Hand-over after the customer visit

The customer runs data halls and is moving to servers that have no power supplies of their own. He needs an open rack frame that holds these servers and feeds them at 12.5 V. Volume is 500 a year.

What goes in:
- Open rack servers, 537 mm wide, in units of 48 mm. Each chassis is 3.3 mm lower than its units. Most are two units high and weigh up to 60 kg. The standard asks for 538 to 540 mm between the sides, latch windows 14 x 18 mm, and 787.5 mm from latch to stop.
- Their power clips sit at three places, 178 mm apart. Each grips two upright blades 3 mm thick and 17 mm apart, the negative one 2.5 mm ahead.
- Six 2.4 kW rectifiers, 69 x 40 mm, with the connector 550 mm behind the face, fed from 230/400 V three-phase.
- Two 19-inch switches, one unit high, up to 8 kg. They are swapped from the front without tools, with no more than 30 N to release.

Targets:
- 41 units. The row stands at 600 mm pitch, 2,100 mm high, with cable trays 50 mm above it. Depth is up to 1,200 mm. Cables come from above, front and rear.
- 1,400 kg of equipment, and no more than 1,600 kg in all on the floor.
- It arrives filled, is rolled over a level floor, levelled and tied to its neighbour. Levelled and evenly filled, it must pass the 10 degree tilt test.
- Air goes from the cold aisle in front to the hot aisle behind, 0.8 m3/s.
- No more than 0.25 V lost between rectifier and server.
- Cost to make: under 1,800 euros without rectifiers.

The maker is a sheet-metal and welding shop. Its press brake takes 1,250 mm, and the plating bath it uses takes 1,500 mm.

**Design reasoning**

**What the load and the current ask**

Equipment of 1,400 kg puts 6.9 kN on each side of the rack. The middle of a chassis lies nearer to the rear uprights, which take about 4.6 kN each. A 60 kg server puts 294 N on each of its two ledges. Six rectifiers give 14.4 kW, so 14,400 / 12.5 = 1,152 A, or 384 A for each of the three blade pairs. These figures size the steel and the copper.

**Forty-one units under 2,100 mm**

The units take 41 x 48 = 1,968 mm. With the first ledge at 92 mm they end at 2,060, and the top beams start at 2,063. That leaves 3 mm. Castors with 100 mm wheels would lift everything by 50 mm and cost a unit, so I use low castors with 50 mm wheels, 76 mm high, under 3 mm channels and a 3 mm base pan. Tube sills, 50 x 50 x 3, run between tapped blocks that hold four M12 levelling feet. On its castors alone the filled rack would tip sideways at about 8 degrees, so under each sill a skid of 50 x 25 x 3 tube runs 4 mm off the floor.

The frame is welded. A bolted one would ship flat, but this rack arrives filled, and its latch and stop positions are better set once, in a weld jig.

**Feeding the bars from the middle**

The rectifiers could sit at the bottom, which keeps the weight low. Each bar would then carry its current over 1.96 m. A 3 x 45 mm bar has 132 mm2 after its front edge is bevelled. With all 384 A drawn at the far end, the bars lose 2 x 384 x 0.0175 x 1.96 / 132 = 0.20 V. The copper in the shelf adds about 0.03 V, which leaves almost nothing for the joints.

Fed at mid-height, the longest path is 0.98 m and the bars lose 0.10 V. The 1,500 mm bath wants two lengths anyway, and the feed joint is where they meet. So the power shelf takes unit 21.

**Posts that guide, latch and stop**

A closed tube with latch strips added would mean two parts to align at every level. I fold open posts from 2 mm S355, with windows, rail slots and stops punched from one datum. The space from base to roof is 2,016 mm. Two lengths of 1,008 mm fit the brake and are butt-welded.

The posts' guiding faces are 539 mm apart. Between them the webs step out by 7 mm, so that the rails' webs and screw heads lie outside the chassis' path. The heads stay 0.4 mm clear of it. Lances on the rear posts stand 4 mm into the bay and stop the chassis, so the bars don't take the shock.

**Ledges where they are needed**

Rails at all 41 levels would be the simple answer. The cost aim decides against it: most servers are two units high, so 22 pairs do, and the posts are punched at every level so that rails can move. At 11,000 of each hand a year, a progressive die pays for the rails. It would not for the posts, which stay on the punch and the brake.

A rail is 2 mm galvanised steel. With 294 N on the ledge's tip, the bend sees 294 x 32.5 / 348 = 27 MPa. A nose tab rests in the front post, a hook drops into the rear post, and one M6 thread-forming screw holds the rail down and bonds it through the paint.

**Copper, spacers and covers**

The bars are nickel-plated copper, with a bevelled front edge to lead the clips on. If one half of a run takes all 384 A, the density is 2.9 A/mm2, and 4.8 across the two holes at the feed. Moulded spacers of glass-filled polyamide, 24 a rack, hold the bars 14 mm apart, face to face. Steel channels 37 mm wide guard the back and sides. They are perforated, because they stand in the exhaust air.

**Six rectifiers in one unit**

The shelf is a case of 1.2 mm galvanised steel, 44.7 mm high. Dividers at 71 mm pitch leave bays of 69.8 x 41.1 mm. Bought sockets stand in a bulkhead, with their mouths 551 mm behind the face. Two 5 mm copper collectors, one shape turned over, join them and send three links each to the bars. Every link has two M6 bolts to the upper length and two to the lower.

The collectors' screw heads come within 1.4 mm of the steel, so polycarbonate film lines floor and cover. Each rectifier draws 2,400 / 230 = 10.4 A, plus its losses, and has its own 16 A fuse, which is reached from behind.

**Switch trays without tools**

Two trays above the shelf adapt the 19-inch switches. A spring leaf on each side carries a pawl that enters the post's window by 3 mm. The leaf is stainless strip, 1 x 18 mm. Pressed at its paddle, about 120 mm ahead of the root, it draws the pawl in with 6 x 193,000 x 1.5 x 3 / (62 x 62 x 298) = 4.5 N, or 6 N if the tray leans to that side. Strip of 2 mm would be eight times as stiff and pass 30 N.

Two knurled M5 screws, turned by hand, hold each switch to its tray by the top holes of its ears. With plain ones, a swap without a spare tray would need a screwdriver. Their heads are 12 mm across and stand at least 7 mm clear of the latches.

**What is bought**

Castors, feet, sockets, mains inlet, terminal block, fuse holders, grommets and all fasteners are bought.

**Order of assembly**

1. Weld channels, sills, blocks and skids under the pan, then posts, braces, ties, beams and roof. Coat the frame.
2. Fit castors, feet, joining plates and hatches.
3. Screw the bars to their spacers and covers, and stand each half run in the frame.
4. Hook in the rails and screw them.
5. Build the shelf on the bench, slide it in, and bolt its links to the bars from behind.
6. Fit the access covers, then the trays.

**Check against the brief**

- Opening, windows, latch to stop: met as drawn, at 539, 14 x 18 and 787.5 mm. The weld jig has to hold them.
- Clips: met. Blades 3 mm thick, 17 mm apart, negative 2.5 mm ahead, pairs 178 mm apart.
- 41 units: met with castors 76 mm high; whether any of that height are rated at 600 kg must still be checked.
- Pitch: missed by the coating. The bare steel takes all 600 mm and the coating adds about 0.1 mm a rack, so the base pan and roof must become narrower by that and by their tolerance.
- Height: met only before levelling. The roof is at 2,100 mm and its screw heads reach 2,105, under the trays. The feet add what they lift, and the 3 mm over the units can't make up for much; the customer has to say how much lift he allows.
- Depth: met, 1,076 mm over the joining screws.
- Cables from above: met, with two grommets in front and two hatches behind.
- Equipment of 1,400 kg: the posts are lightly loaded. Even on the smallest section, the front post's at a window row, 4.6 kN would make 4,600 / 284 = 16 MPa, where S355 yields at 355. Base and welds are to be tested, also for the journey with the rack filled.
- Mass: by estimate, about 187 kg empty makes 1,587 kg filled. 12 V fuses and stronger castors must share the 13 kg left; to be weighed.
- 60 kg servers: met in the ledge's bend, at 27 MPa against a tensile strength of at least 270. The hook, and the nose on which a server is first set down, are to be tested. So is the sag: the ledge's tip sinks by an estimated 1 mm, with 1.3 mm free above the next chassis.
- Rectifiers: bay size met; plugging depth and cooling to be tested.
- Mains: met, with two rectifiers a phase, about 22 A, on a 32 A inlet.
- Switches: swap without tools met. A tray comes out with its switch, and the switch's two knurled screws are turned by hand. Strength and sag of the tray are to be tested at 8 kg.
- Release: up to 6 N a side by calculation; to be tested. As the tray comes out, a knuckle on the leaf has to keep the pawl drawn in, with an estimated 0.5 mm to spare.
- Tilt: met on the feet. With the centre of mass near 1,080 mm, 281 / 1,080 gives about 14.6 degrees.
- Tied to its neighbour: met, with three joining plates.
- Rolling: missed at full load. The equipment's middle lies behind the rack's, and the wheels swivel off their plates' centres, so a rear castor takes up to about 510 kg on a level floor, and is rated at 500. If one wheel hangs free, two opposite ones can take 790 kg, and on its castors alone the rack would tip sideways at about 8 degrees. Uneven floors are ruled out. With the wheels swivelled sideways, one castor could there even take 790 x 207 / 183 = 894 kg. For a level floor the castors must be rated at 600, as the trade asks for at least a third of the filled rack, 1,587 / 3 = 529 kg; if none is 76 mm high, a taller one costs a unit. The skids catch the rack before it tips: they touch the floor at 4 / (289 - 207), or 2.8 degrees, at the latest, and on a skid's edge it tips only at 289 / 1,080, about 15 degrees. They also stand under it if a castor gives way; that catch is to be tested. The model below still lacks what this list and the last paragraph ask for: castors, fuses and the width hold up its release.
- Air: both ends are open; resistance to be tested.
- Voltage loss: 0.13 V in the copper at 20 °C, and about a fifth more at 70; the joints and the 12 V fuses add to it and are to be tested.
- Brake and bath: met, with 1,060 mm at the base pan and 980 mm at the bars.
- Cost: not costed, so the 1,800 euros are not shown. The shop's hours, the material and the bought parts' prices have to be added up before release.

Beside the list's open points, one fault and one trade-off remain. The 12 V side has no fuses: the rectifiers limit the current, and the load must be spread evenly over the three pairs. Else one pair can carry all 1,152 A, three times its share, and start a fire. Each pair's positive link must get a fuse for 384 A; its place and its part of the 0.25 V have to be worked out. Changing the shelf means power off and 24 link bolts.

design.py (build123d, millimetres) builds the pieces and their assembly, and ends with product, the parts list, where each made piece names the folder of its shop programs. Its other words: bodies: what moves as one, the first standing still; joins: how the copies of a body hold; joints: a tree, each at 0 in the pose drawn; after: joints that move first; stops: copies that meet at the end of a range; cables: drawn only; order: each copy with the way it comes from, and how far; show: about six seconds of the product at work; comes_out: pulls right out; limbs: a latch, tab or flap that bends as part of its piece; carries: the load of its use; yearly: how many are made in a year; spec: the ratings, loads, sizes and flows of such a product; tools: tool points with their payload. Part 1 of 2:

FILE: design.py
"""Open rack of 41 OU with three 12 V busbar pairs, a power shelf and two switch trays."""
from math import atan, cos, degrees, radians, sin, tan

from build123d import *


X, Y, Z = Vector(1, 0, 0), Vector(0, 1, 0), Vector(0, 0, 1)
SIDES = (-1, 1)

# Envelope and bay (open rack frame)
WIDTH, DEPTH, HEIGHT = 600, 1067, 2100
OU, UNITS, BAY = 48, 41, 539
FLOOR, FIRST_LEDGE = 82, 92
FRONT = 195  # the cable zone lies before it
LATCH = FRONT + 12
STOP = LATCH + 787.5
WINDOW = (14, 18)
ROW = 14  # windows and rail screws, above each ledge
SIDE = BAY / 2

# Base
BASE_T, SKIRT = 3, 58
UNDER = FLOOR - BASE_T
ANCHOR_DS, ANCHOR_X, ANCHOR_IN = (30, 25), 130, 30  # front and rear; a washer of 30 clears the covers' feet
CHANNEL_W, CHANNEL_H, SILL = 120, 50, 50
CASTOR_X, CASTOR_YS = 183, (102, DEPTH - 102)
WHEEL_D, WHEEL_W, TRAIL = 50, 48, 24
CASTOR_H, CASTOR_PLATE, CASTOR_HOLES = UNDER - BASE_T, (100, 85, 4), (80, 60)
FOOT_X, FOOT_IN, FOOT_L, FOOT_PITCH = 281, 19, 64, 1.75
FOOT_AF, FOOT_BASE, FOOT_NECK = 27, 5, 13
FOOT_UP = UNDER - FOOT_L  # right up, the base still stands below the skirt, for a spanner
FOOT_LIFTS = (FOOT_UP, 0, 0, 0)
BLOCK_W, BLOCK_D, BLOCK_L, SILL_IN = 25, 35, SILL, 42  # the sills run from block to block, welded to them top and bottom
BLOCK_BACK = SILL_IN - FOOT_IN
SILL_X = WIDTH / 2 - 2 * BASE_T - SILL / 2
SKID_H, SKID_IN = 25, 60  # 4 off the floor, to catch the rack on its castors; the ends leave a spanner room at the feet

# Posts and roof
FRAME_T = 2
CEILING = HEIGHT - FRAME_T
POST_L = (CEILING - FLOOR) / 2  # two lengths, butt-welded, as the brake is 1250 long
SEAM = FLOOR + POST_L
RECESS, JOGGLE = 7, 30
POST_OUT = WIDTH / 2 - 2 * FRAME_T
POST_LIP = 30  # against sway
POST_RADIUS = 1.5 * FRAME_T  # inside the bends of S355
FRONT_POST, REAR_POST = (FRONT, 295), (725, 1024)
FRONT_STEP, REAR_STEP = 235, 795
LANCE_L, LANCE_W, LANCE_H, LANCE_UP = 22, 8, 4, 6
LACING_D = 4.8  # push-in ties hold data cables to the front posts, and the mains cord to the rear ones
CORNER, REAR_CORNER, BEAM = 30, 25, 35
CORNER_X = SIDE + CORNER / 2
REAR_CORNER_X = SIDE + CORNER - REAR_CORNER / 2
BRACE_W, TOP_BRACE_H, CENTRE_BRACE_H = 20, 40, 30
BRACE_X = POST_OUT + 1 - BRACE_W / 2
JOIN_MID, JOIN_SPAN, JOIN_PITCH, JOIN_T = 1099, 882, WIDTH - 2 * CORNER_X, 3
JOIN_ZS = [JOIN_MID + k * JOIN_SPAN for k in (-1, 0, 1)]
JOIN_NUTS = [z + s * JOIN_PITCH / 2 for z in JOIN_ZS for s in SIDES]
RIVET_NUTS = JOIN_NUTS + [JOIN_MID - 430, JOIN_MID + 430]
RIVET_NUT_D, RIVET_NUT_HEAD = 11, 1.5
CORNER_HOLES = [(z, RIVET_NUT_D) for z in RIVET_NUTS] + [(1707, 12), (1696, 5)]
ROOF_SIDE, ROOF_BACK = 35, 50
ROOF_BAR = (30, 10)
CABLE_HOLE_D, CABLE_HOLES = 80, [(-200, 115), (200, 115)]
HATCH, HATCH_LAP, HATCH_T, HATCHES = 115, 18, 1.2, [(-190, 930), (190, 930)]
HATCH_HOLES = [(s * (HATCH + HATCH_LAP) / 2,) * 2 for s in SIDES]
HATCH_SCREWS = [(x + u, y + v) for x, y in HATCHES for u, v in HATCH_HOLES]
EARTH_SCREWS = [(0, DEPTH / 2 + s * 8) for s in SIDES]  # two-hole lug, on a patch that is masked from the powder
TOOTHED = {4: (8, 0.5), 5: (10, 0.6)}  # DIN 6798 washers bite through the powder and bond each cover

# Rails
RAIL_T, RAIL_END, LEDGE_X, WEB_H, LIP_Z, LIP_X = 2, 780, 242, 24, 22, 288
RAIL_SCREW_Y, WEB_FRONT = 270, 254
HOOK_Z, HOOK_TOP, HOOK_DROP, HOOK_X = 21, 29, 4, 288
HOOK_ROOT, HOOK_PLAY, HOOK_LEAD = 20, 0.3, 1  # the hook sits high and close on the post, so that a loaded ledge stays level
NOSE_Y, NOSE_L, NOSE_X, NOSE_SLOT = LATCH + 1, 12, 275, 3  # a tab rests the ledge's nose in the front post
WEB_HOLE_D, WEB_HOLES = 7, [(318 + k * OU, 10) for k in range(9)]
SHELF_OU, TRAY_OUS = 21, (22, 23)
RAIL_OUS = [*range(1, SHELF_OU, 2), SHELF_OU, *TRAY_OUS, *range(24, UNITS, 2)]
PILOT = 5.4  # drawn collar for a thread-forming M6
COLLAR = {3: 1.1, 4: 1.3, 5: 1.4, PILOT: 1.5}  # height by hole

# Busbars (open rack 12 V: 3 thick, 17 apart, the negative one 2.5 ahead)
BUS_XS = (-178, 0, 178)
BAR_T, BAR_W, BAR_PITCH, BAR_FRONT, BAR_LEAD = 3, 45, 17, 1000, 2.5
BAR_ENDS = (1, 981)  # two lengths that meet at the links, as the nickel bath is 1500 long
BAR_SECTION = [(s * x, y) for s in SIDES for x, y in [(0.5, 0), (BAR_T / 2, 3), (BAR_T / 2, BAR_W)][::-s]]
SHEET = 1.2
COVER_W, COVER_FRONT, COVER_BACK, COVER_GAP = 37, 1005, 1054, 30  # in two lengths
COVER_FOOT_X, COVER_FOOT_Y = 26, 1035
BAR_FLOAT = 3  # up or down in the covers' slots, until the links are bolted
VENT_AF, VENT_PITCH = 4.5, 5.7
VENT_FIELDS = [(49, 129), (239, 378), (444, 574), (692, 875), (941, 976)]  # from mid-height
TIE, TIE_HOLE, TIES = 10, 5.5, (215, 596)
TIE_L = 2 * REAR_CORNER_X - REAR_CORNER
ACCESS_W, ACCESS_H, ACCESS_SCREW = 50, 96, 39
SPACERS = (170, 411, 654, 908)
SPACER_D, SPACER_H, SPACER_WALL, SPACER_BOSS, SPACER_PILOT = 29, 40, 2.5, 8.4, 3.4
SPACER_SCREW_Y, SPACER_SCREW_Z, SPACER_PILOT_L = 20, 11, 13
SPACER_W = BAR_PITCH - BAR_T
LINK_Y, LINK_PITCH, CLINCH_D = BAR_FRONT + (BAR_W + BAR_LEAD) / 2, 25, 8.7  # open rack bolt grid
WASHER_T = 1.5  # DIN 6796, pressed flat
LINK_BOLTS = [(LINK_Y + u * LINK_PITCH / 2, v * LINK_PITCH / 2) for v in SIDES for u in SIDES]

# Trays and shelf (open rack 1OU)
GEAR_W, GEAR_H = 537, OU - 3.3
HALF, BEND = GEAR_W / 2, 2 * SHEET
TRAY_T = 2  # the open floor spans from ledge to ledge
EIA_X, EIA_OPEN, EIA_SPAN, EIA_ZS = -15.6, 450, 465.1, (6.35, 22.23, 38.1)  # rack 19, 1U
EIA_GAP = 0.4  # below a 1U panel
EIA_HOLES = [(EIA_X + s * EIA_SPAN / 2, TRAY_T - EIA_GAP + z) for s in SIDES for z in EIA_ZS]
EAR_LUG_X, EAR_LUG_Y, EAR_LUG_H = (222, 234), FRONT + TRAY_T + 0.3, 10  # backs the wide ear when a plug is pushed in
PORT_X, PORT_W, PORT_SCREW = 88.5, 115, 55
PORT_SILL = 8  # keeps the rear wall whole for the brake
PAD, PADS = (76, 26, 2), [(s * 187, STOP - 45) for s in SIDES]
RIB, EMBOSS_R, RIBS = (3, 24, 1), 1, [(u, 0) for u in (-42, -18, 6)]
LEAF_T, LEAF_W, LEAF_ROOT, LEAF_TRAVEL = 1, 18, FRONT + 75, 9
LEAF_STUDS = (LEAF_ROOT + 4, LEAF_ROOT + 14)
KNUCKLE = 11  # rides on the corner post, and draws the pawl in to pass it
PADDLE_IN, PADDLE_L, PADDLE_HOOK = 10, 20, 11.5  # inboard, so that finger and hook clear the corner post
PAWL_W, PAWL_H, PAWL_LAND, PAWL_RAMP, PAWL_Y = 12, 6, 5.5, 30, LATCH + 1.2
PAWL_L = PAWL_LAND + PAWL_H / tan(radians(PAWL_RAMP))
PAWL_SCREWS = [(PAWL_Y + 3, s * PAWL_W / 4) for s in SIDES]
LEAF_X = HALF - TRAY_T - LEAF_T / 2
BAY_PITCH, BAYS, BULKHEAD = 71, 6, FRONT + 555
BAY_XS = [(k - (BAYS - 1) / 2) * BAY_PITCH for k in range(BAYS)]
DIVIDER_XS = [x + BAY_PITCH / 2 for x in BAY_XS[:-1]]
WALL_X = BAYS * BAY_PITCH / 2
TAB_L, TAB_YS = 36, [FRONT + 45 + k * 155 for k in range(4)]
TAB_SLOT, TAB_HEAD = SHEET + 0.2, (2.4, 0.5)
RUNNER = (6, 530, 0.6)  # ribs in floor and lid guide the rectifiers, and sink the tabs' heads
FACE_SCREW, SIGNAL_X, SIGNAL_HOLE = (221, 15), -257, (7, 15, 2)
LID_END, REAR_H = BULKHEAD + 3, 41.5
CORE = (SHEET + REAR_H) / 2  # height of sockets and links in the shelf
BAY_MID = (FRONT + BULKHEAD) / 2
BULKHEAD_T, BULKHEAD_H, BULKHEAD_TAB, BULKHEAD_PLAY, DIVIDER_LEG = 2, CORE + 9, 12, 0.2, 16
CASE_LIP, CASE_LIP_Y, CASE_SCREW_X = 17, FRONT + 14, HALF - 9
LID_RIB = (9, 520, GEAR_H - SHEET - REAR_H)  # reaches down to the pan's lip
LID_SCREWS = [(s * CASE_SCREW_X, BAY_MID + k * 240) for s in SIDES for k in (-1, 0, 1)]
REAR_SCREWS = [(s * CASE_SCREW_X, y) for s in SIDES for y in (RAIL_END + 10, STOP - 20)]
SOCKET_W, SOCKET_H, SOCKET_L, SOCKET_EAR, SOCKET_SCREW = 32, 18, 55, 5, 21
SOCKET_SCREWS = [(x + s * SOCKET_SCREW, CORE) for x in BAY_XS for s in SIDES]
COPPER, COLLECTOR_Y, COLLECTOR_W, ARM_W, ARM_FOLD = 5, 794, 32, 28, (865, 915)
LINK_H, LINK_END, LINK_BEVEL, LINK_ANGLE, LINK_WINDOW = 36, 1049, 3, 30, 40  # the bevel leads each link onto its bar
LINK_FACE, LINK_LEAD = (BAR_PITCH + BAR_T) / 2, LINK_BEVEL / tan(radians(LINK_ANGLE))
LINER, LINER_W, LINER_FRONT = 0.5, 470, BULKHEAD + DIVIDER_LEG + 2
SUPPORT_Y, SUPPORT_L, SUPPORT_W, SUPPORT_WALL, SUPPORT_KEY = 972, 12, 34, 2, 6
LINK_FLOAT, LINK_PLAY = 1.5, 0.1  # in a support, sideways and in height
SUPPORTS = [(x, SUPPORT_Y) for x in BUS_XS]
INLET_X, INLET_W, INLET_H, INLET_L, INLET_FLANGE, INLET_SCREW = -111, 36, 24, 30, 3, 24
INLET_SCREWS = [(INLET_X + s * INLET_SCREW, CORE) for s in SIDES]
FUSE_X, FUSE_PITCH, FUSE_L, FUSE_HOLE = -54, 18, 42, (12.8, 11.8, 5)  # changed from the rear aisle
FUSES = [(FUSE_X + k * FUSE_PITCH, CORE + s * FUSE_PITCH / 2) for k in (-1, 0, 1) for s in SIDES]
MAINS_X, MAINS_Y, MAINS_PITCH, MAINS_L, MAINS_H, MAINS_EAR = -89, 894, 10, 28, 28, 2.5  # terminal block
MAINS_STUDS = [(MAINS_X, MAINS_Y + s * (MAINS_L / 2 + 6)) for s in SIDES]
EARTH_STUD = (-145, 965)
EXHAUST, EXHAUST_WEB, EXHAUST_FIELDS = (5, 15), 1.5, [(-222, 7), (-148, 2), (89, 20), (222, 7)]  # middle and columns
BRACKET_LEG, BRACKET_H, BRACKET_HOLE, BRACKET_UP = 23, 18, 14, 27


def ledge(unit):
    return FIRST_LEDGE + (unit - 1) * OU


SHELF_Z = ledge(SHELF_OU)
BUS_MID = SHELF_Z + CORE
POST_ROWS = [ledge(k + 1) - FLOOR - POST_L / 2 for k in range(round(POST_L / OU))]  # ledges, from a length's middle
POST_SCREWS = [(RAIL_SCREW_Y, z + ROW) for z in POST_ROWS]
LANCES = [(STOP + LANCE_W / 2, z + LANCE_UP) for z in POST_ROWS]
POST_BRACKET = (STOP + BRACKET_HOLE, POST_ROWS[-1] + BRACKET_UP)
SHELF_BRACKETS = [(s * (SIDE - BRACKET_HOLE), BRACKET_UP) for s in SIDES]
COVER_FEET = [x + s * COVER_FOOT_X for x in BUS_XS for s in SIDES]
COVER_COLLARS = [(0, z) for z in (ACCESS_SCREW, *TIES)]
WALL_COLLARS = [(FACE_SCREW[0] - WALL_X, s * (GEAR_H / 2 - FACE_SCREW[1])) for s in SIDES]
FILLER_COLLARS = [(s * PORT_SCREW, 0) for s in SIDES]
CASTOR_BOLTS = [(u * CASTOR_HOLES[0] / 2, v * CASTOR_HOLES[1] / 2) for u in SIDES for v in SIDES]
CUT = Mode.SUBTRACT


def across(x):
    return Plane.YZ.offset(x)


def facing(y):
    return Plane.XZ.offset(-y)


def level(z):
    return Plane.XY.offset(z)


def folded(axis, points, t, start, end, r=None):
    """Adds folded sheet: its middle line, bent at r inside, drawn out along an axis."""
    plane = {"X": across(start), "Y": facing(end), "Z": level(start)}[axis]
    ways = [(Vector(b) - a).normalized() for a, b in zip(points, points[1:])]
    turns = list(zip([ways[0], *ways], [*ways, ways[-1]]))
    skins = {s: [Z.cross(u + v) * (s * t / 2 / (1 + u.dot(v))) + p for p, (u, v) in zip(points, turns)] for s in SIDES}
    with BuildSketch(plane) as section:
        Polygon(*skins[-1], *skins[1][::-1], align=None)
        for s, skin in skins.items():
            for corner, (u, v) in zip(skin[1:-1], turns[1:]):
                fillet(section.vertices().sort_by_distance(corner)[0], (r or t) + (0 if s * u.cross(v).Z > 0 else t))
    extrude(section.sketch, end - start)


def block(*spans, mode=Mode.ADD):
    with Locations(tuple(sum(span) / 2 for span in spans)):
        Box(*[abs(b - a) for a, b in spans], mode=mode)


def holes(plane, points, d, depth=4):
    with BuildSketch(plane.offset(-depth)) as sketch, Locations(*points):
        Circle(d / 2)
    extrude(sketch.sketch, 2 * depth, mode=CUT)


def windows(plane, points, w, h, r=0, depth=4):
    with BuildSketch(plane.offset(-depth)) as sketch, Locations(*points):
        RectangleRounded(w, h, r) if r else Rectangle(w, h)
    extrude(sketch.sketch, 2 * depth, mode=CUT)


def collars(plane, points, d, t, way=1):
    """Drawn collars that stand on the plane, along its normal or against it."""
    with BuildSketch(plane) as sketch, Locations(*points):
        Circle((d + t) / 2)
    extrude(sketch.sketch, way * COLLAR[d])
    holes(plane, points, d)


def embosses(plane, points, length, width, h, t):
    for lower, mode in ((0, Mode.ADD), (t, CUT)):
        with BuildSketch(plane.offset(-lower)) as sketch, Locations(*points):
            RectangleRounded(length + 2 * h, width + 2 * h, EMBOSS_R + h)
        extrude(sketch.sketch, h, taper=45, mode=mode)


def grid(centre, pitch, columns, rows):
    return [(centre[0] + (i - (columns - 1) / 2) * pitch, centre[1] + (j - (rows - 1) / 2) * pitch)
            for i in range(columns) for j in range(rows)]


def tube(plane, w, h, wall, length):
    with BuildSketch(plane) as section:
        RectangleRounded(w, h, 1.5 * wall)
        RectangleRounded(w - 2 * wall, h - 2 * wall, 0.5 * wall, mode=CUT)
    extrude(section.sketch, length / 2, both=True)


# ---- Welded frame

def make_base_pan():
    x, m, top, low, bend = (WIDTH - BASE_T) / 2, BASE_T / 2, FLOOR - BASE_T / 2, FLOOR - SKIRT, 2 * BASE_T
    with BuildPart() as pan:
        folded("Y", [(-x, low), (-x, top), (x, top), (x, low)], BASE_T, bend, DEPTH - bend)
        folded("X", [(m, low), (m, top), (DEPTH - m, top), (DEPTH - m, low)], BASE_T, bend - WIDTH / 2, WIDTH / 2 - bend)
        for y in (0, DEPTH - BASE_T):  # the skirts close the corners
            block((-WIDTH / 2, WIDTH / 2), (y, y + BASE_T), (low, FLOOR - bend))
        for s in SIDES:
            block((s * (x - m), s * (x + m)), (BASE_T + 0.5, DEPTH - BASE_T - 0.5), (low, FLOOR - bend))
        for y, d in zip((ANCHOR_IN, DEPTH - ANCHOR_IN), ANCHOR_DS):
            holes(level(FLOOR), [(s * ANCHOR_X, y) for s in SIDES], d)
        holes(level(FLOOR), [(x, COVER_FOOT_Y) for x in COVER_FEET], 5)
    return pan.part


def make_castor_channel():
    y, top, half = (CHANNEL_W - BASE_T) / 2, -BASE_T / 2, SILL_X - SILL / 2
    with BuildPart() as channel:
        folded("X", [(-y, -CHANNEL_H), (-y, top), (y, top), (y, -CHANNEL_H)], BASE_T, -half, half)
        holes(level(0), [(s * CASTOR_X + u, v) for s in SIDES for u, v in CASTOR_BOLTS], 8)
    return channel.part


BRACE_L = REAR_POST[0] - FRONT_POST[1]
TUBES = {  # axis, the sides along the next two axes, wall, length
    "Sill": ("Y", SILL, SILL, BASE_T, DEPTH - 2 * SILL_IN),
    "Skid": ("Y", SKID_H, SILL, BASE_T, DEPTH - 2 * SKID_IN),
    "Corner post": ("Z", CORNER, CORNER, FRAME_T, 2 * POST_L),
    "Rear corner post": ("Z", REAR_CORNER, REAR_CORNER, FRAME_T, 2 * POST_L),
    "Top beam": ("X", BEAM, BEAM, FRAME_T, BAY),
    "Top brace": ("Y", TOP_BRACE_H, BRACE_W, FRAME_T, BRACE_L),
    "Centre brace": ("Y", CENTRE_BRACE_H, BRACE_W, FRAME_T, BRACE_L),
}


def make_tube(name):
    axis, *sizes = TUBES[name]
    with BuildPart() as member:
        tube({"X": Plane.YZ, "Y": Plane.ZX, "Z": Plane.XY}[axis], *sizes)
    return member.part


def make_corner_post():
    with BuildPart() as post:
        add(make_tube("Corner post"))
        for z, d in CORNER_HOLES:
            holes(facing(-CORNER / 2), [(0, z - SEAM)], d)
    return post.part


def make_foot_block():
    with BuildPart() as piece:
        with Locations((0, BLOCK_BACK - BLOCK_D / 2)):
            Box(BLOCK_W, BLOCK_D, BLOCK_L)
        Hole(6)  # M12
    return piece.part


def lipped_channel(span, step, recesses):
    """A post's length: its web steps into or out of the rails' recess, and the deeper flange has a lip."""
    m = FRAME_T / 2
    (y0, y1), (x0, x1), out = span, [SIDE + m + recess for recess in recesses], POST_OUT - m
    line = [(out, y0 + m), (x0, y0 + m), (x0, step), (x1, step + RECESS / tan(radians(JOGGLE))), (x1, y1 - m), (out, y1 - m)]
    folded("Z", [(out, y0 + POST_LIP), *line] if x0 < x1 else [*line, (out, y1 - POST_LIP)], FRAME_T, -POST_L / 2, POST_L / 2, POST_RADIUS)
    holes(facing(y0 if x0 < x1 else y1), [((SIDE + POST_OUT) / 2, z + ROW) for z in POST_ROWS[::2]], LACING_D)


def make_front_post():
    """Alike at both ends, so that one piece serves either side."""
    with BuildPart() as post:
        lipped_channel(FRONT_POST, FRONT_STEP, (0, RECESS))
        windows(across(SIDE), [(LATCH + WINDOW[0] / 2, z + ROW) for z in POST_ROWS], *WINDOW)
        seat = ROW + RAIL_T - NOSE_SLOT / 2
        windows(across(SIDE), [(NOSE_Y + NOSE_L / 2, z + ROW + s * seat) for z in POST_ROWS for s in SIDES], WINDOW[0], NOSE_SLOT)
        collars(across(SIDE + RECESS + FRAME_T), POST_SCREWS, PILOT, FRAME_T)
    return post.part


def make_right_rear_post():
    slot = HOOK_TOP - HOOK_Z + HOOK_DROP + 1
    with BuildPart() as post:
        lipped_channel(REAR_POST, REAR_STEP, (RECESS, 0))
        windows(across(SIDE + RECESS), [(RAIL_END - RAIL_T, z + HOOK_Z + slot / 2) for z in POST_ROWS], 2 * RAIL_T + 2, slot)
        for face, s, mode in ((SIDE, 1, Mode.ADD), (SIDE + FRAME_T, -1, CUT)):  # bridge lances that stop the equipment
            with BuildSketch(facing(STOP)), Locations(*[(face - LANCE_H / 2, z) for _, z in LANCES]):
                Trapezoid(LANCE_L + s * FRAME_T * tan(radians(22.5)), LANCE_H, 45, rotation=90)
            extrude(amount=-LANCE_W, mode=mode)
        collars(across(SIDE + FRAME_T), [POST_BRACKET], PILOT, FRAME_T)
    return post.part

def make_left_rear_post():
    return mirror(make_right_rear_post(), Plane.YZ)


def make_tie():
    with BuildPart() as tie:
        Box(TIE_L, TIE, TIE)
        holes(Plane.XZ, [(x, 0) for x in BUS_XS], TIE_HOLE, TIE)
    return tie.part


def make_roof_bar():
    with BuildPart() as bar:
        Box(BAY, *ROOF_BAR)
        holes(Plane.XY, [(x, 0) for x in COVER_FEET], 5, ROOF_BAR[1])
    return bar.part

def make_roof():
    t, top = FRAME_T, HEIGHT - FRAME_T / 2
    x, y, root = (WIDTH - t) / 2, DEPTH - t / 2, 2.5 * t
    y0, y1, back = CORNER + 1, DEPTH - REAR_CORNER - 1, TIE_L / 2 - 1
    with BuildPart() as roof:
        block((-WIDTH / 2, WIDTH / 2), (0, DEPTH), (CEILING, HEIGHT))
        for s in SIDES:  # reliefs beside the lands that cap the corner posts
            block((s * (WIDTH / 2 - root), s * WIDTH), (y0, y1), (CEILING, HEIGHT), mode=CUT)
        block((-back, back), (DEPTH - root, DEPTH), (CEILING, HEIGHT), mode=CUT)
        folded("Y", [(-x, HEIGHT - ROOF_SIDE), (-x, top), (x, top), (x, HEIGHT - ROOF_SIDE)], t, y0 + 5, y1 - 5)
        folded("X", [(DEPTH - 2 * root, top), (y, top), (y, HEIGHT - ROOF_BACK)], t, 5 - back, back - 5)
        holes(level(HEIGHT), CABLE_HOLES, CABLE_HOLE_D)
        windows(level(HEIGHT), HATCHES, HATCH, HATCH, 5)
        collars(level(CEILING), HATCH_SCREWS + EARTH_SCREWS, 5, t, -1)
    return roof.part


# ---- Bolted to the frame

def make_hatch_cover():
    with BuildPart() as cover:
        with BuildSketch():
            RectangleRounded(HATCH + 2 * HATCH_LAP, HATCH + 2 * HATCH_LAP, 6)
        extrude(amount=HATCH_T)
        holes(Plane.XY, HATCH_HOLES, 5.5)
    return cover.part


def make_joining_plate():
    eyes = [(0, s * JOIN_PITCH / 2) for s in SIDES]
    with BuildPart() as plate:
        with BuildSketch() as outline:
            with Locations(*eyes):
                Circle(12)
            Rectangle(21, JOIN_PITCH)
            fillet([v for v in outline.vertices() if abs(v.Y) < JOIN_PITCH / 2 - 1], 6)
        extrude(amount=JOIN_T)
        holes(Plane.XY, eyes, 9)
    return plate.part


def make_right_rail():
    t, m = RAIL_T, RAIL_T / 2
    seat = SIDE + RECESS
    throat = seat + FRAME_T + HOOK_PLAY
    x, lip, web_end = seat - m, (FRONT_POST[1] + 6, REAR_POST[0] - 6), RAIL_END - 2 * t
    with BuildPart() as rail:
        folded("Y", [(LEDGE_X, -m), (x, -m), (x, WEB_H)], t, WEB_FRONT, web_end)
        block((LEDGE_X, SIDE - 1), (FRONT, WEB_FRONT), (-t, 0))
        block((SIDE - 1, NOSE_X), (NOSE_Y, NOSE_Y + NOSE_L), (-t, 0))
        block((SIDE - 1, LEDGE_X), (web_end, RAIL_END), (-t, 0))
        chamfer(rail.edges().filter_by(Axis.Z).sort_by_distance((LEDGE_X, FRONT, 0))[0], 3)  # spares the hand
        block((seat - t, seat), (lip[0] - 2 * t, lip[1] + 2 * t), (LIP_Z - 3 * t, WEB_H), mode=CUT)
        folded("Y", [(x, 2 * t), (x, LIP_Z - m), (LIP_X, LIP_Z - m)], t, *lip)
        block((seat - t, seat), (RAIL_END - HOOK_ROOT, web_end), (WEB_H, HOOK_TOP))
        folded("Z", [(x, web_end - t), (x, RAIL_END - m), (HOOK_X, RAIL_END - m)], t, HOOK_Z, HOOK_TOP)
        block((throat, HOOK_X), (RAIL_END - t, RAIL_END), (HOOK_Z - HOOK_DROP, HOOK_Z))
        chamfer(rail.edges().filter_by(Axis.Y).sort_by_distance((throat, RAIL_END - m, HOOK_Z - HOOK_DROP))[0], HOOK_LEAD)
        holes(across(x), WEB_HOLES, WEB_HOLE_D, t)
        holes(across(x), [(RAIL_SCREW_Y, ROW)], 7, t)
    return rail.part


def make_left_rail():
    return mirror(make_right_rail(), Plane.YZ)


def make_shelf_bracket():
    m = RAIL_T / 2
    with BuildPart() as bracket:
        folded("Z", [(-BRACKET_LEG, m), (-m, m), (-m, BRACKET_LEG)], RAIL_T, -BRACKET_H / 2, BRACKET_H / 2)
        holes(facing(0), [(-BRACKET_HOLE, 0)], 7)
        holes(across(0), [(BRACKET_HOLE, 0)], 7)
    return bracket.part


# ---- Busbars

BAR_HOLES = [(COVER_BACK - SHEET - SPACER_SCREW_Y, z + s * SPACER_SCREW_Z, 4.8) for z in SPACERS for s in SIDES]  # for either way up
BAR_HOLES += [(y, z, CLINCH_D) for y, z in LINK_BOLTS if z > 0]


def bar_front(pole):
    return BAR_FRONT + (BAR_LEAD if pole > 0 else 0)


def make_bar(pole):
    """Negative (-1) or positive (1), from mid-height outward."""
    with BuildPart() as bar:
        with BuildSketch(level(BAR_ENDS[0])), Locations((0, bar_front(pole))):
            Polygon(*BAR_SECTION, align=None)
        extrude(amount=BAR_ENDS[1] - BAR_ENDS[0], dir=Z)
        for y, z, d in BAR_HOLES:
            holes(Plane.YZ, [(y, z)], d)
    return bar.part


def spacer_pilots():
    """The core pins of the three screw holes, by the way that each is drawn out."""
    mouths = {"back": (Plane.ZX, SPACER_PILOT_L)}
    mouths |= {s: (Plane((s * SPACER_W / 2, -SPACER_SCREW_Y, -s * SPACER_SCREW_Z), z_dir=s * X), SPACER_W - SPACER_WALL) for s in SIDES}
    return {way: Solid.make_cone(SPACER_PILOT / 2 - 0.07, SPACER_PILOT / 2 + 0.07, depth, plane.offset(-depth)) for way, (plane, depth) in mouths.items()}


def make_spacer():
    """Its back is y = 0; the mould parts at x = 0, and a slide forms the back."""
    w, wall, draft = SPACER_W / 2, SPACER_WALL, 1
    with BuildPart() as spacer:
        with BuildSketch(Plane.YZ):
            RectangleRounded(2 * SPACER_D, SPACER_H, 4)
        extrude(amount=w, both=True, taper=draft)
        split(bisect_by=Plane.XZ)
        for s in SIDES:
            with BuildSketch(across(s * w)):
                with Locations((-SPACER_D / 2, 0)):
                    RectangleRounded(SPACER_D - 2 * wall, SPACER_H - 2 * wall, 1.5)
            extrude(amount=-s * (w - wall / 2), taper=draft, mode=CUT)
        with BuildSketch(Plane.YZ), Locations(*[(-SPACER_SCREW_Y, s * SPACER_SCREW_Z) for s in SIDES]):
            Circle(SPACER_BOSS / 2)
        extrude(amount=w, both=True, taper=draft)
        with BuildSketch(facing(0)):
            Circle(SPACER_BOSS / 2)
        extrude(amount=SPACER_PILOT_L + 2)
        webs = [face for face in spacer.faces().filter_by(Plane.YZ) if abs(face.center().X) < wall]
        fillet([edge for face in webs for edge in face.edges()], wall / 4)
        add(list(spacer_pilots().values()), mode=CUT)
    return spacer.part


def vents():
    step, points = VENT_PITCH * cos(radians(30)), []
    for start, end in VENT_FIELDS:
        rows = int((end - start) / step)
        for j in range(rows):
            points += grid((0, (start + end) / 2 + (j - (rows - 1) / 2) * step), VENT_PITCH, 5 - j % 2, 1)
    return points


def make_busbar_cover(reach):
    """Runs from near mid-height (z = 0) to its feet."""
    t, m = SHEET, SHEET / 2
    x, y = COVER_W / 2 - m, COVER_BACK - m
    with BuildPart() as cover:
        folded("Z", [(-x, COVER_FRONT), (-x, y), (x, y), (x, COVER_FRONT)], t, COVER_GAP, reach - BEND)
        for s in SIDES:
            folded("Y", [(s * x, reach - 2 * BEND), (s * x, reach - m), (s * (COVER_FOOT_X + 6), reach - m)], t, COVER_FOOT_Y - 10, COVER_FOOT_Y + 10)
        holes(level(reach), [(s * COVER_FOOT_X, COVER_FOOT_Y) for s in SIDES], 6)
        windows(facing(y), [(0, z) for z in SPACERS], 4.8, 4.8 + 2 * BAR_FLOAT, 2)
        collars(facing(COVER_BACK - t), COVER_COLLARS, 4, t)
        with BuildSketch(facing(COVER_BACK + t)), Locations(*vents()):
            RegularPolygon(VENT_AF / 2, 6, major_radius=False, rotation=90)
        extrude(amount=3 * t, mode=CUT, clean=False)
    return cover.part


def make_lower_cover():
    return make_busbar_cover(BUS_MID - FLOOR)


def make_upper_cover():
    return make_busbar_cover(CEILING - ROOF_BAR[1] - BUS_MID)


def make_access_cover():
    x, y = (ACCESS_W - SHEET) / 2, COVER_BACK + SHEET / 2
    with BuildPart() as cover:
        folded("Z", [(-x, COVER_FRONT), (-x, y), (x, y), (x, COVER_FRONT)], SHEET, -ACCESS_H / 2, ACCESS_H / 2)
        windows(facing(y), [(0, s * ACCESS_SCREW) for s in SIDES], 4.8, 4.8 + BAR_FLOAT, 2)
    return cover.part


# ---- Switch trays

def make_switch_tray():
    t, m, bend = TRAY_T, TRAY_T / 2, 2 * TRAY_T
    x, neck = HALF - m, ROW + LEAF_W / 2 + 1
    with BuildPart() as tray:
        folded("Y", [(-x, GEAR_H), (-x, m), (x, m), (x, GEAR_H)], t, EAR_LUG_Y + bend, STOP - bend)
        folded("X", [(EAR_LUG_Y + 2 * bend, m), (EAR_LUG_Y + m, m), (EAR_LUG_Y + m, EAR_LUG_H)], t, *EAR_LUG_X)
        folded("X", [(STOP - 2 * bend, m), (STOP - m, m), (STOP - m, GEAR_H - m), (STOP - 14, GEAR_H - m)], t, bend - HALF, HALF - bend)
        block((-HALF, HALF), (STOP - t, STOP), (bend, GEAR_H - bend))
        for s in SIDES:
            edge = EIA_X + s * EIA_OPEN / 2
            folded("Z", [(s * x, FRONT + 2 * bend), (s * x, FRONT + m), (edge, FRONT + m)], t, neck, GEAR_H)
            block((s * (LEAF_X - LEAF_T / 2 - LEAF_TRAVEL), edge), (FRONT, FRONT + t), (t, neck))
            windows(across(s * x), [(PAWL_Y + PAWL_L / 2, ROW)], 19, PAWL_W + 1, depth=t)
            holes(across(s * x), [(y, ROW) for y in LEAF_STUDS], 3, t)
            windows(facing(STOP), [(s * PORT_X, PORT_SILL + GEAR_H / 2)], PORT_W, GEAR_H, depth=bend + t)
            for u, _ in FILLER_COLLARS:
                block((s * PORT_X + u - 4.5, s * PORT_X + u + 4.5), (STOP - t, STOP), (GEAR_H / 2 - 6, GEAR_H / 2 + 6))
                holes(facing(STOP), [(s * PORT_X + u, GEAR_H / 2)], 3.6)
        windows(facing(STOP), [(0, GEAR_H / 2)], 30, 25, 3)  # for a switch's busbar clip
        windows(facing(STOP), [(s * (BUS_XS[-1] + 30), GEAR_H / 2) for s in SIDES], 90, 25, 3)
        holes(facing(FRONT), [(241, 16)], 16)
        collars(facing(FRONT + t), EIA_HOLES, 5, t, -1)
        embosses(level(t), PADS, *PAD, t)
    return tray.part


def make_filler():
    with BuildPart() as filler:
        Box(PORT_W + 6, GEAR_H - 4 * TRAY_T - 1, SHEET, align=(Align.CENTER, Align.CENTER, Align.MIN))
        collars(level(SHEET), FILLER_COLLARS, 3, SHEET)
        embosses(level(SHEET), RIBS, *RIB, SHEET)
    return filler.part


def make_latch():
    """From its root forward: leaf, knuckle with ramps of 45 degrees, paddle, and a hook for the finger."""
    start = FRONT - 1.5
    crest, x = start - KNUCKLE, LEAF_X - PADDLE_IN
    y = crest - KNUCKLE - PADDLE_IN
    with BuildPart() as latch:
        folded("Z", [(LEAF_X, LEAF_STUDS[1] + 4), (LEAF_X, start), (LEAF_X + KNUCKLE, crest), (x, y), (x, y - PADDLE_L), (x + PADDLE_HOOK, y - PADDLE_L)],
               LEAF_T, -LEAF_W / 2, LEAF_W / 2, 4 * LEAF_T)
        chamfer(latch.edges().filter_by(Axis.Y).group_by(Axis.Y)[0].group_by(Axis.X)[-1], 3)
        holes(across(LEAF_X), [(y, 0) for y in LEAF_STUDS] + PAWL_SCREWS, 3.4)
    return latch.part


def make_pawl():
    """Stands on the leaf, at x = 0: a ramp to go in, and a square face that holds."""
    with BuildPart() as pawl:
        with BuildSketch(), Locations((0, PAWL_Y)):
            Polygon((0, 0), (PAWL_H, 0), (PAWL_H, PAWL_LAND), (0, PAWL_L), align=None)
        extrude(amount=PAWL_W / 2, both=True)
        holes(Plane.YZ, PAWL_SCREWS, 3, PAWL_H)  # M3
    return pawl.part


# ---- Power shelf

PARTITION_XS = (-WALL_X, *DIVIDER_XS, WALL_X)
RUNNERS, LID_RIBS = [(x, BAY_MID) for x in PARTITION_XS], [(s * CASE_SCREW_X, BAY_MID) for s in SIDES]
PARTITION_H = GEAR_H - 2 * (SHEET + RUNNER[2])


def runners():
    """Ribs in a sheet that lies on z = 0, slotted for the partitions' tabs."""
    embosses(level(SHEET), RUNNERS, *RUNNER, SHEET)
    windows(level(0), [(x, y) for x in PARTITION_XS for y in TAB_YS], TAB_SLOT, TAB_L + 0.4)


def make_shelf_pan():
    t, m = SHEET, SHEET / 2
    x, top, lip, (w, h) = HALF - m, GEAR_H - SHEET, REAR_H - SHEET / 2, EXHAUST
    with BuildPart() as pan:
        folded("Y", [(-x, top), (-x, m), (x, m), (x, top)], t, FRONT + BEND, CASE_LIP_Y - 2)
        folded("Y", [(-x, REAR_H - BEND - t), (-x, m), (x, m), (x, REAR_H - BEND - t)], t, CASE_LIP_Y - 2, CASE_LIP_Y)
        folded("Y", [(CASE_LIP - HALF, lip), (-x, lip), (-x, m), (x, m), (x, lip), (HALF - CASE_LIP, lip)], t, CASE_LIP_Y, STOP - BEND)
        folded("X", [(STOP - 2 * BEND, m), (STOP - m, m), (STOP - m, REAR_H)], t, BEND - HALF, HALF - BEND)
        block((-HALF, HALF), (STOP - t, STOP), (BEND, REAR_H))
        for s in SIDES:
            folded("Z", [(s * x, FRONT + 2 * BEND), (s * x, FRONT + m), (s * (WALL_X - m), FRONT + m)], t, BEND, top)
        holes(facing(FRONT), [(s * FACE_SCREW[0], FACE_SCREW[1]) for s in SIDES], 3.6)
        windows(facing(FRONT), [(SIGNAL_X, CORE)], *SIGNAL_HOLE)
        holes(facing(FRONT), grid((252, CORE), 4.5, 4, 7), 2.5)
        runners()
        holes(level(0), [EARTH_STUD, *MAINS_STUDS], 4)
        collars(level(REAR_H - t), LID_SCREWS + REAR_SCREWS, 3, t, -1)
        windows(facing(STOP), [(x, CORE) for x in BUS_XS], LINK_WINDOW, 2 * GEAR_H, depth=BEND + t)
        windows(facing(STOP), [(INLET_X, CORE)], INLET_W + 1, INLET_H + 1)
        collars(facing(STOP - t), INLET_SCREWS, 4, t)
        windows(facing(STOP), FUSES, *FUSE_HOLE)
        holes(facing(STOP), SHELF_BRACKETS, CLINCH_D)
        windows(facing(STOP), [p for x, n in EXHAUST_FIELDS for s in SIDES
                               for p in grid((x, CORE + 0.5 + s * (h + EXHAUST_WEB) / 2), w + EXHAUST_WEB, n, 1)], w, h)
    return pan.part


def partition(start, staked):
    """A bay's side about its mid-height, with tabs for floor and lid; the end ones, once staked, fill their slots under a head."""
    block((-SHEET / 2, SHEET / 2), (start, BULKHEAD), (-PARTITION_H / 2, PARTITION_H / 2))
    swaged = [(TAB_SLOT, SHEET), TAB_HEAD]
    end_tab = swaged if staked else [(SHEET, sum(w * h for w, h in swaged) / SHEET)]
    for y in TAB_YS:
        for k, (w, h) in enumerate([(SHEET, SHEET)] if y in TAB_YS[1:-1] else end_tab):
            for s in SIDES:
                block((-w / 2, w / 2), (y - TAB_L / 2, y + TAB_L / 2), [s * (PARTITION_H / 2 + k * SHEET + v) for v in (0, h)])
    windows(Plane.YZ, [(FRONT + 22, 0)], 8, 12)  # the rectifier's latch seat


def make_divider(staked=True):
    x, mid = (-SHEET / 2, SHEET / 2), GEAR_H / 2
    with BuildPart() as divider:
        partition(FRONT + BEND, staked)
        # A leg straddles the bulkhead, and carries the cover's front edge
        block(x, (BULKHEAD, BULKHEAD + DIVIDER_LEG), (SHEET - mid, REAR_H - mid))
        block(x, (BULKHEAD, BULKHEAD + BULKHEAD_T + BULKHEAD_PLAY), (-mid, BULKHEAD_H - mid), mode=CUT)
    return divider.part


def make_bay_wall(staked=True):
    y = FRONT + 1.5 * SHEET
    with BuildPart() as wall:
        folded("Z", [(16, y), (0, y), (0, y + 6)], SHEET, -PARTITION_H / 2, PARTITION_H / 2)
        partition(y + 6, staked)
        block((-SHEET / 2, SHEET / 2), (BULKHEAD, BULKHEAD + 8), (-BULKHEAD_TAB, BULKHEAD_TAB))  # takes the bulkhead's end
        windows(Plane.YZ, [(BULKHEAD + BULKHEAD_T / 2, 0)], BULKHEAD_T + BULKHEAD_PLAY, BULKHEAD_TAB + BULKHEAD_PLAY)
        collars(facing(FRONT + BEND), WALL_COLLARS, 3, SHEET, -1)
    return wall.part


def make_bulkhead():
    """It lies in the dividers' slots, and its end tabs in the bay walls set the sockets to their bays."""
    y, half = (BULKHEAD, BULKHEAD + BULKHEAD_T), WALL_X - (SHEET + BULKHEAD_PLAY) / 2
    with BuildPart() as bulkhead:
        block((-half, half), y, (SHEET, BULKHEAD_H))
        block((-WALL_X - 3, WALL_X + 3), y, [(GEAR_H + s * BULKHEAD_TAB) / 2 for s in SIDES])
        windows(facing(BULKHEAD), [(x, CORE) for x in BAY_XS], SOCKET_W + 1, SOCKET_H + 1)
        windows(facing(BULKHEAD), [(x + s * 29, CORE - 4) for x in BAY_XS for s in SIDES], 7, 18)
        collars(facing(BULKHEAD), SOCKET_SCREWS, 4, BULKHEAD_T)
    return bulkhead.part


def make_shelf_lid():
    """Inside up."""
    with BuildPart() as lid:
        block((-HALF, HALF), (FRONT, LID_END), (0, SHEET))
        runners()
        embosses(level(SHEET), LID_RIBS, *LID_RIB, SHEET)
        holes(level(0), LID_SCREWS, 4)
    return lid.part

def make_shelf_cover():
    with BuildPart() as cover:
        block((-HALF, HALF), (LID_END + 2, STOP), (0, SHEET))
        holes(level(0), REAR_SCREWS, 4)
        windows(level(0), SUPPORTS, SUPPORT_KEY + 0.4, SUPPORT_L + 0.4)
    return cover.part

def make_liner():
    """Self-adhesive film that insulates the collectors; one shape serves floor and cover."""
    with BuildPart() as liner:
        block((-LINER_W / 2, LINER_W / 2), (LINER_FRONT, STOP - 3), (0, LINER))
        for x in BUS_XS:
            block((x + 1 - LINK_WINDOW / 2, x - 1 + LINK_WINDOW / 2), (STOP - 3, STOP), (0, LINER))
        windows(level(0), SUPPORTS, SUPPORT_KEY + SUPPORT_WALL + 1, SUPPORT_L + 1)
        windows(level(0), [(EARTH_STUD[0], EARTH_STUD[1] - 7)], 12, 26)
        holes(level(0), MAINS_STUDS, 5)
    return liner.part


def make_link_support():
    """Stands from floor to cover between two links; its flanges carry them, and its key lies in the cover."""
    w, h, wall = 2 * (LINK_FACE - LINK_FLOAT), REAR_H - SHEET - 2 * LINER, SUPPORT_WALL
    with BuildPart() as support:
        with BuildSketch(facing(SUPPORT_L / 2)) as section:
            Rectangle(SUPPORT_W, h)
            Rectangle(SUPPORT_W, LINK_H + 2 * LINK_PLAY, mode=CUT)
            Rectangle(w, h)
            fillet([v for v in section.vertices() if abs(v.X) < LINK_FACE], wall / 2)
            RectangleRounded(w - 2 * wall, h - 2 * wall, wall / 2, mode=CUT)
            with Locations((0, h / 2)):
                Rectangle(SUPPORT_KEY, LINER + SHEET, align=(Align.CENTER, Align.MIN))
            fillet(section.vertices().sort_by_distance((0, h / 2))[:4].group_by(Axis.Y)[0], wall / 2)
        extrude(amount=SUPPORT_L, taper=0.5)
    return support.part


def make_collector(bevelled=True):
    """The negative one, about the sockets' height; turned over, it is the positive one."""
    t, face = COPPER, LINK_FACE
    top, root, blade = -SOCKET_H / 2, face + 2 * COPPER, LINK_H / 2
    front, rear = COLLECTOR_Y - COLLECTOR_W / 2, COLLECTOR_Y + COLLECTOR_W / 2
    with BuildPart() as collector:
        block((BUS_XS[0] - root - ARM_W, BAY_XS[-1] + SOCKET_W / 2), (front, rear), (top - t, top))
        for x in BUS_XS:
            link = (x - face - t, x - face)
            block((x - root - ARM_W, x - root), (rear, ARM_FOLD[1]), (top - t, top))
            folded("Y", [(x - root - t, top - t / 2), (x - face - t / 2, top - t / 2), (x - face - t / 2, blade)], t, *ARM_FOLD)
            block(link, (ARM_FOLD[1], ARM_FOLD[1] + t), (top + t, blade))
            block(link, (ARM_FOLD[1] + t, STOP + 4), (-blade, blade))
            block(link, (STOP + 4, LINK_END), (-21, 21))
        with BuildSketch(Plane.YZ), Locations(*LINK_BOLTS):
            SlotOverall(11, 8)
        extrude(amount=WIDTH / 2, both=True, mode=CUT)
        holes(level(top), [(x, COLLECTOR_Y) for x in BAY_XS], 7, 2 * t)
        if bevelled:
            with BuildSketch(), Locations(*[(x - face, LINK_END) for x in BUS_XS]):
                Polygon((0, 0), (-LINK_BEVEL, 0), (0, -LINK_LEAD), align=None)
            extrude(amount=LINK_H, both=True, mode=CUT)
    return collector.part


# ---- Bought parts

def rod(d, z0, z1, mode=Mode.ADD):
    with Locations((0, 0, (z0 + z1) / 2)):
        Cylinder(d / 2, abs(z1 - z0), mode=mode)


def hexagon(af, z0, z1, mode=Mode.ADD):
    with BuildSketch(level(z0)) as sketch:
        RegularPolygon(af / 2, 6, major_radius=False)
    extrude(sketch.sketch, z1 - z0, mode=mode)


def make_screw(d, length, head, height, key, rim=0.15):
    """A domed head on z = 0, with its key socket."""
    with BuildPart() as screw:
        with BuildSketch(Plane.XZ):
            Polygon((0, -length), (d / 2, -length), (d / 2, 0), (head / 2, 0), (head / 2, rim * height),
                    (0.42 * head, (0.45 + rim / 2) * height), (0.65 * key, height), (0, height), align=None)
        revolve(axis=Axis.Z)
        hexagon(key, 0.4 * height, height, CUT)
    return screw.part


def make_button_screw(d, length):
    return make_screw(d, length, *{3: (5.7, 1.65, 2), 4: (7.6, 2.2, 2.5), 5: (9.5, 2.75, 3), 6: (10.5, 3.3, 4), 8: (14, 4.4, 5)}[d])


def make_stud(d, length):
    with BuildPart() as stud:
        rod(d, 0, length)
    return stud.part


def make_thumb_screw():
    """M5, with a knurled head that is turned by hand."""
    with BuildPart() as screw:
        rod(12, 0, 10)
        rod(5, -10, 0)
    return screw.part


def make_lock_nut(d):
    af, body, height = {3: (5.5, 2.4, 4), 4: (7, 3.2, 5), 8: (13, 6.8, 9.2)}[d]
    with BuildPart() as nut:
        hexagon(af, 0, body)
        rod(0.94 * af, body, height)
        rod(d, 0, height, CUT)
    return nut.part


def make_bush(d, shank, shank_l, head, head_l):
    """A clinch nut or rivet nut: its head on z = 0, its shank in the sheet."""
    with BuildPart() as bush:
        rod(head, 0, head_l)
        rod(shank, -shank_l, 0)
        rod(d, -shank_l, head_l, CUT)
    return bush.part


def make_washer(d, outside, t):
    with BuildPart() as washer:
        rod(outside, 0, t)
        rod(d + 0.4, 0, t, CUT)
    return washer.part


def make_grommet():
    with BuildPart() as grommet:
        rod(CABLE_HOLE_D, -FRAME_T, 0)
        for z in (-FRAME_T - 3, 0):
            rod(CABLE_HOLE_D + 6, z, z + 3)
        rod(CABLE_HOLE_D - 8, -FRAME_T - 3, 3, CUT)
    return grommet.part


def make_foot():
    with BuildPart() as foot:
        hexagon(FOOT_AF, 0, FOOT_BASE)
        with Locations((0, 0, (FOOT_BASE + FOOT_NECK) / 2)):
            Cone(FOOT_AF / 2 - 0.5, 6, FOOT_NECK - FOOT_BASE)
        rod(12, FOOT_NECK, FOOT_L)
    return foot.part


FORK_TOP = WHEEL_D + 7


def make_castor_plate():
    length, width, t = CASTOR_PLATE
    with BuildPart() as plate:
        with BuildSketch(level(CASTOR_H)):
            RectangleRounded(length, width, 8)
        extrude(amount=-t)
        holes(level(CASTOR_H), CASTOR_BOLTS, 9, t)
        rod(40, FORK_TOP, CASTOR_H - t)
    return plate.part


def make_castor_fork():
    x = WHEEL_W / 2 + 0.5
    with BuildPart() as fork:
        rod(60, FORK_TOP - 4, CASTOR_H - CASTOR_PLATE[2] - 0.2)
        rod(40.2, FORK_TOP - 0.1, CASTOR_H, CUT)
        for s in SIDES:
            with BuildSketch(across(s * x)):
                Polygon((-TRAIL - 9, WHEEL_D / 2 - 8), (-TRAIL + 6, WHEEL_D / 2 - 8), (14, FORK_TOP), (-20, FORK_TOP), align=None)
            extrude(amount=3, dir=(s, 0, 0))
        with Locations((0, -TRAIL, WHEEL_D / 2)):
            Cylinder(5, 2 * x, rotation=(0, 90, 0))
    return fork.part


def make_castor_wheel():
    with BuildPart() as wheel:
        Cylinder(WHEEL_D / 2, WHEEL_W, rotation=(0, 90, 0))
        fillet(wheel.edges().filter_by(GeomType.CIRCLE), 2)
        holes(Plane.YZ, [(0, 0)], 10.1, WHEEL_W)
    return wheel.part


def make_socket():
    """Its ears bear on y = 0; negative terminal below, positive above, mains lead behind, signals at the sides.
    A funnel leads to two unlike rows of contacts, so that a rectifier goes home only right way up."""
    z, nose = (-SOCKET_H / 2, SOCKET_H / 2), facing(-6)
    with BuildPart() as socket:
        block((-SOCKET_W / 2, SOCKET_W / 2), (-6, SOCKET_L), z)
        block((-SOCKET_SCREW - 4.5, SOCKET_SCREW + 4.5), (0, SOCKET_EAR), z)
        with BuildSketch(nose):
            Rectangle(SOCKET_W - 1, SOCKET_H - 1)
        extrude(amount=-2, taper=45, mode=CUT)
        windows(nose, [(0, -4)], SOCKET_W - 6, 2.4, depth=16)  # 12 V: a blade with a pole on each face
        windows(nose, grid((-4.5, 3.5), 7, 3, 1), 1.5, 4, depth=16)  # line, neutral, and earth, which makes first
        windows(nose, [(10.5, 3.5)], 4, 4, depth=8)  # share, sense, PMBus, and enable, which makes last
        holes(facing(0), [(s * SOCKET_SCREW, 0) for s in SIDES], 4.5, SOCKET_EAR)
        for face in z:
            holes(level(face), [(0, COLLECTOR_Y - BULKHEAD - BULKHEAD_T)], 6, 8)
    return socket.part


def make_inlet():
    """Its flange bears on y = 0, outside the rear wall. A rectangular industrial connector, as no IEC 60309 fits in 1 OU."""
    w, h, mouth, floor = INLET_W / 2, INLET_H / 2, 13, -8
    with BuildPart() as inlet:
        block((-w, w), (-INLET_L, mouth), (-h, h))
        block((-INLET_SCREW - 5, INLET_SCREW + 5), (0, INLET_FLANGE), (-h - 2, h + 2))
        with Locations((0, mouth - 4)):
            Cylinder(2, INLET_H + 6)  # two pegs, over which the plug's lever locks
        block((2 - w, w - 2), (floor, mouth), (2 - h, h - 2), mode=CUT)
        block((w - 6, w), (floor, mouth), (h - 5, h))  # key
        for points, d, length in ((grid((-6, 0), 10, 2, 2), 4, 13), ([(9, 0)], 5, 16)):  # phases and neutral; earth makes first
            with BuildSketch(facing(floor)), Locations(*points):
                Circle(d / 2)
            extrude(amount=-length)
        holes(facing(0), [(s * INLET_SCREW, 0) for s in SIDES], 4.5)
    return inlet.part


def snap_body(w, h, r, length):
    """A body that passes through a panel's hole from z = 0 down, with two barbs behind the sheet."""
    with BuildSketch() as section:
        RectangleRounded(w - 0.2, h - 0.2, r - 0.1)
    extrude(section.sketch, -length)
    with BuildSketch(Plane.XZ) as barbs:
        Polygon(*[(s * x, z) for s in SIDES for x, z in [(w / 2 + 0.5, -SHEET), (w / 2 - 0.5, -SHEET - 5)][::s]], align=None)
    extrude(barbs.sketch, 1, both=True)


def make_fuse_holder():
    with BuildPart() as holder:
        snap_body(*FUSE_HOLE, FUSE_L)
        rod(15, 0, 2)
        rod(12, 2, 8)  # the cap draws the fuse out with it
        block((-4, 4), (-0.6, 0.6), (6.5, 8), mode=CUT)
    return holder.part


def make_signal_socket():
    w, h, _ = SIGNAL_HOLE
    with BuildPart() as socket:
        snap_body(*SIGNAL_HOLE, 16)
        block((-w / 2 - 0.5, w / 2 + 0.5), (-h / 2 - 0.5, h / 2 + 0.5), (0, 0.8))
        windows(level(0), [(0, 0)], w - 2.5, h - 3, depth=8)
    return socket.part


def make_terminal_block():
    """Feed and fuse loops behind; one fused way to each bay in front."""
    w = BAYS * MAINS_PITCH / 2 + 1
    with BuildPart() as terminals:
        block((-w, w), (-MAINS_L / 2, MAINS_L / 2), (0, MAINS_H))
        block((-6, 6), (-MAINS_L / 2 - 11, MAINS_L / 2 + 11), (0, MAINS_EAR))
        holes(Plane.XY, [(0, y - MAINS_Y) for _, y in MAINS_STUDS], 4.5)
    return terminals.part


def make_earth_lug():
    with BuildPart() as lug:
        rod(9, 0, 1)
        block((-2.5, 2.5), (-9, 0), (0, 1))
        block((-2.5, 2.5), (-18, -9), (0, 5))
        rod(4.3, 0, 1, CUT)
    return lug.part


# ---- Places

OVER = Rot(0, 180, 0)
FEET = [(s * FOOT_X, y) for y in (FOOT_IN, DEPTH - FOOT_IN) for s in SIDES]
CASTORS = [(s * CASTOR_X, y) for y in CASTOR_YS for s in SIDES]
POST_ZS = (SEAM - POST_L / 2, SEAM + POST_L / 2)
BRACE_Y = FRONT_POST[1] + BRACE_L / 2
TIE_ZS = [BUS_MID + s * z for s in SIDES for z in TIES]
RUNS = [(x, up) for up in SIDES for x in BUS_XS]
TRAY_ZS = [ledge(unit) for unit in TRAY_OUS]
SOCKET_Y = BULKHEAD + BULKHEAD_T


def on(x, y, z, way):
    """The place of a fastener whose head points that way."""
    return Plane((x, y, z), z_dir=way).location


def handed(s):
    return Location() if s > 0 else OVER


if __name__ == "__main__":
    channel, sill, foot_block, tie, roof_bar = make_castor_channel(), make_tube("Sill"), make_foot_block(), make_tie(), make_roof_bar()
    corner, rear_corner, beam = make_corner_post(), make_tube("Rear corner post"), make_tube("Top beam")
    top_brace, centre_brace, skid = make_tube("Top brace"), make_tube("Centre brace"), make_tube("Skid")
    front_post, left_post, right_post = make_front_post(), make_left_rear_post(), make_right_rear_post()
    hatch, joining_plate, bracket = make_hatch_cover(), make_joining_plate(), make_shelf_bracket()
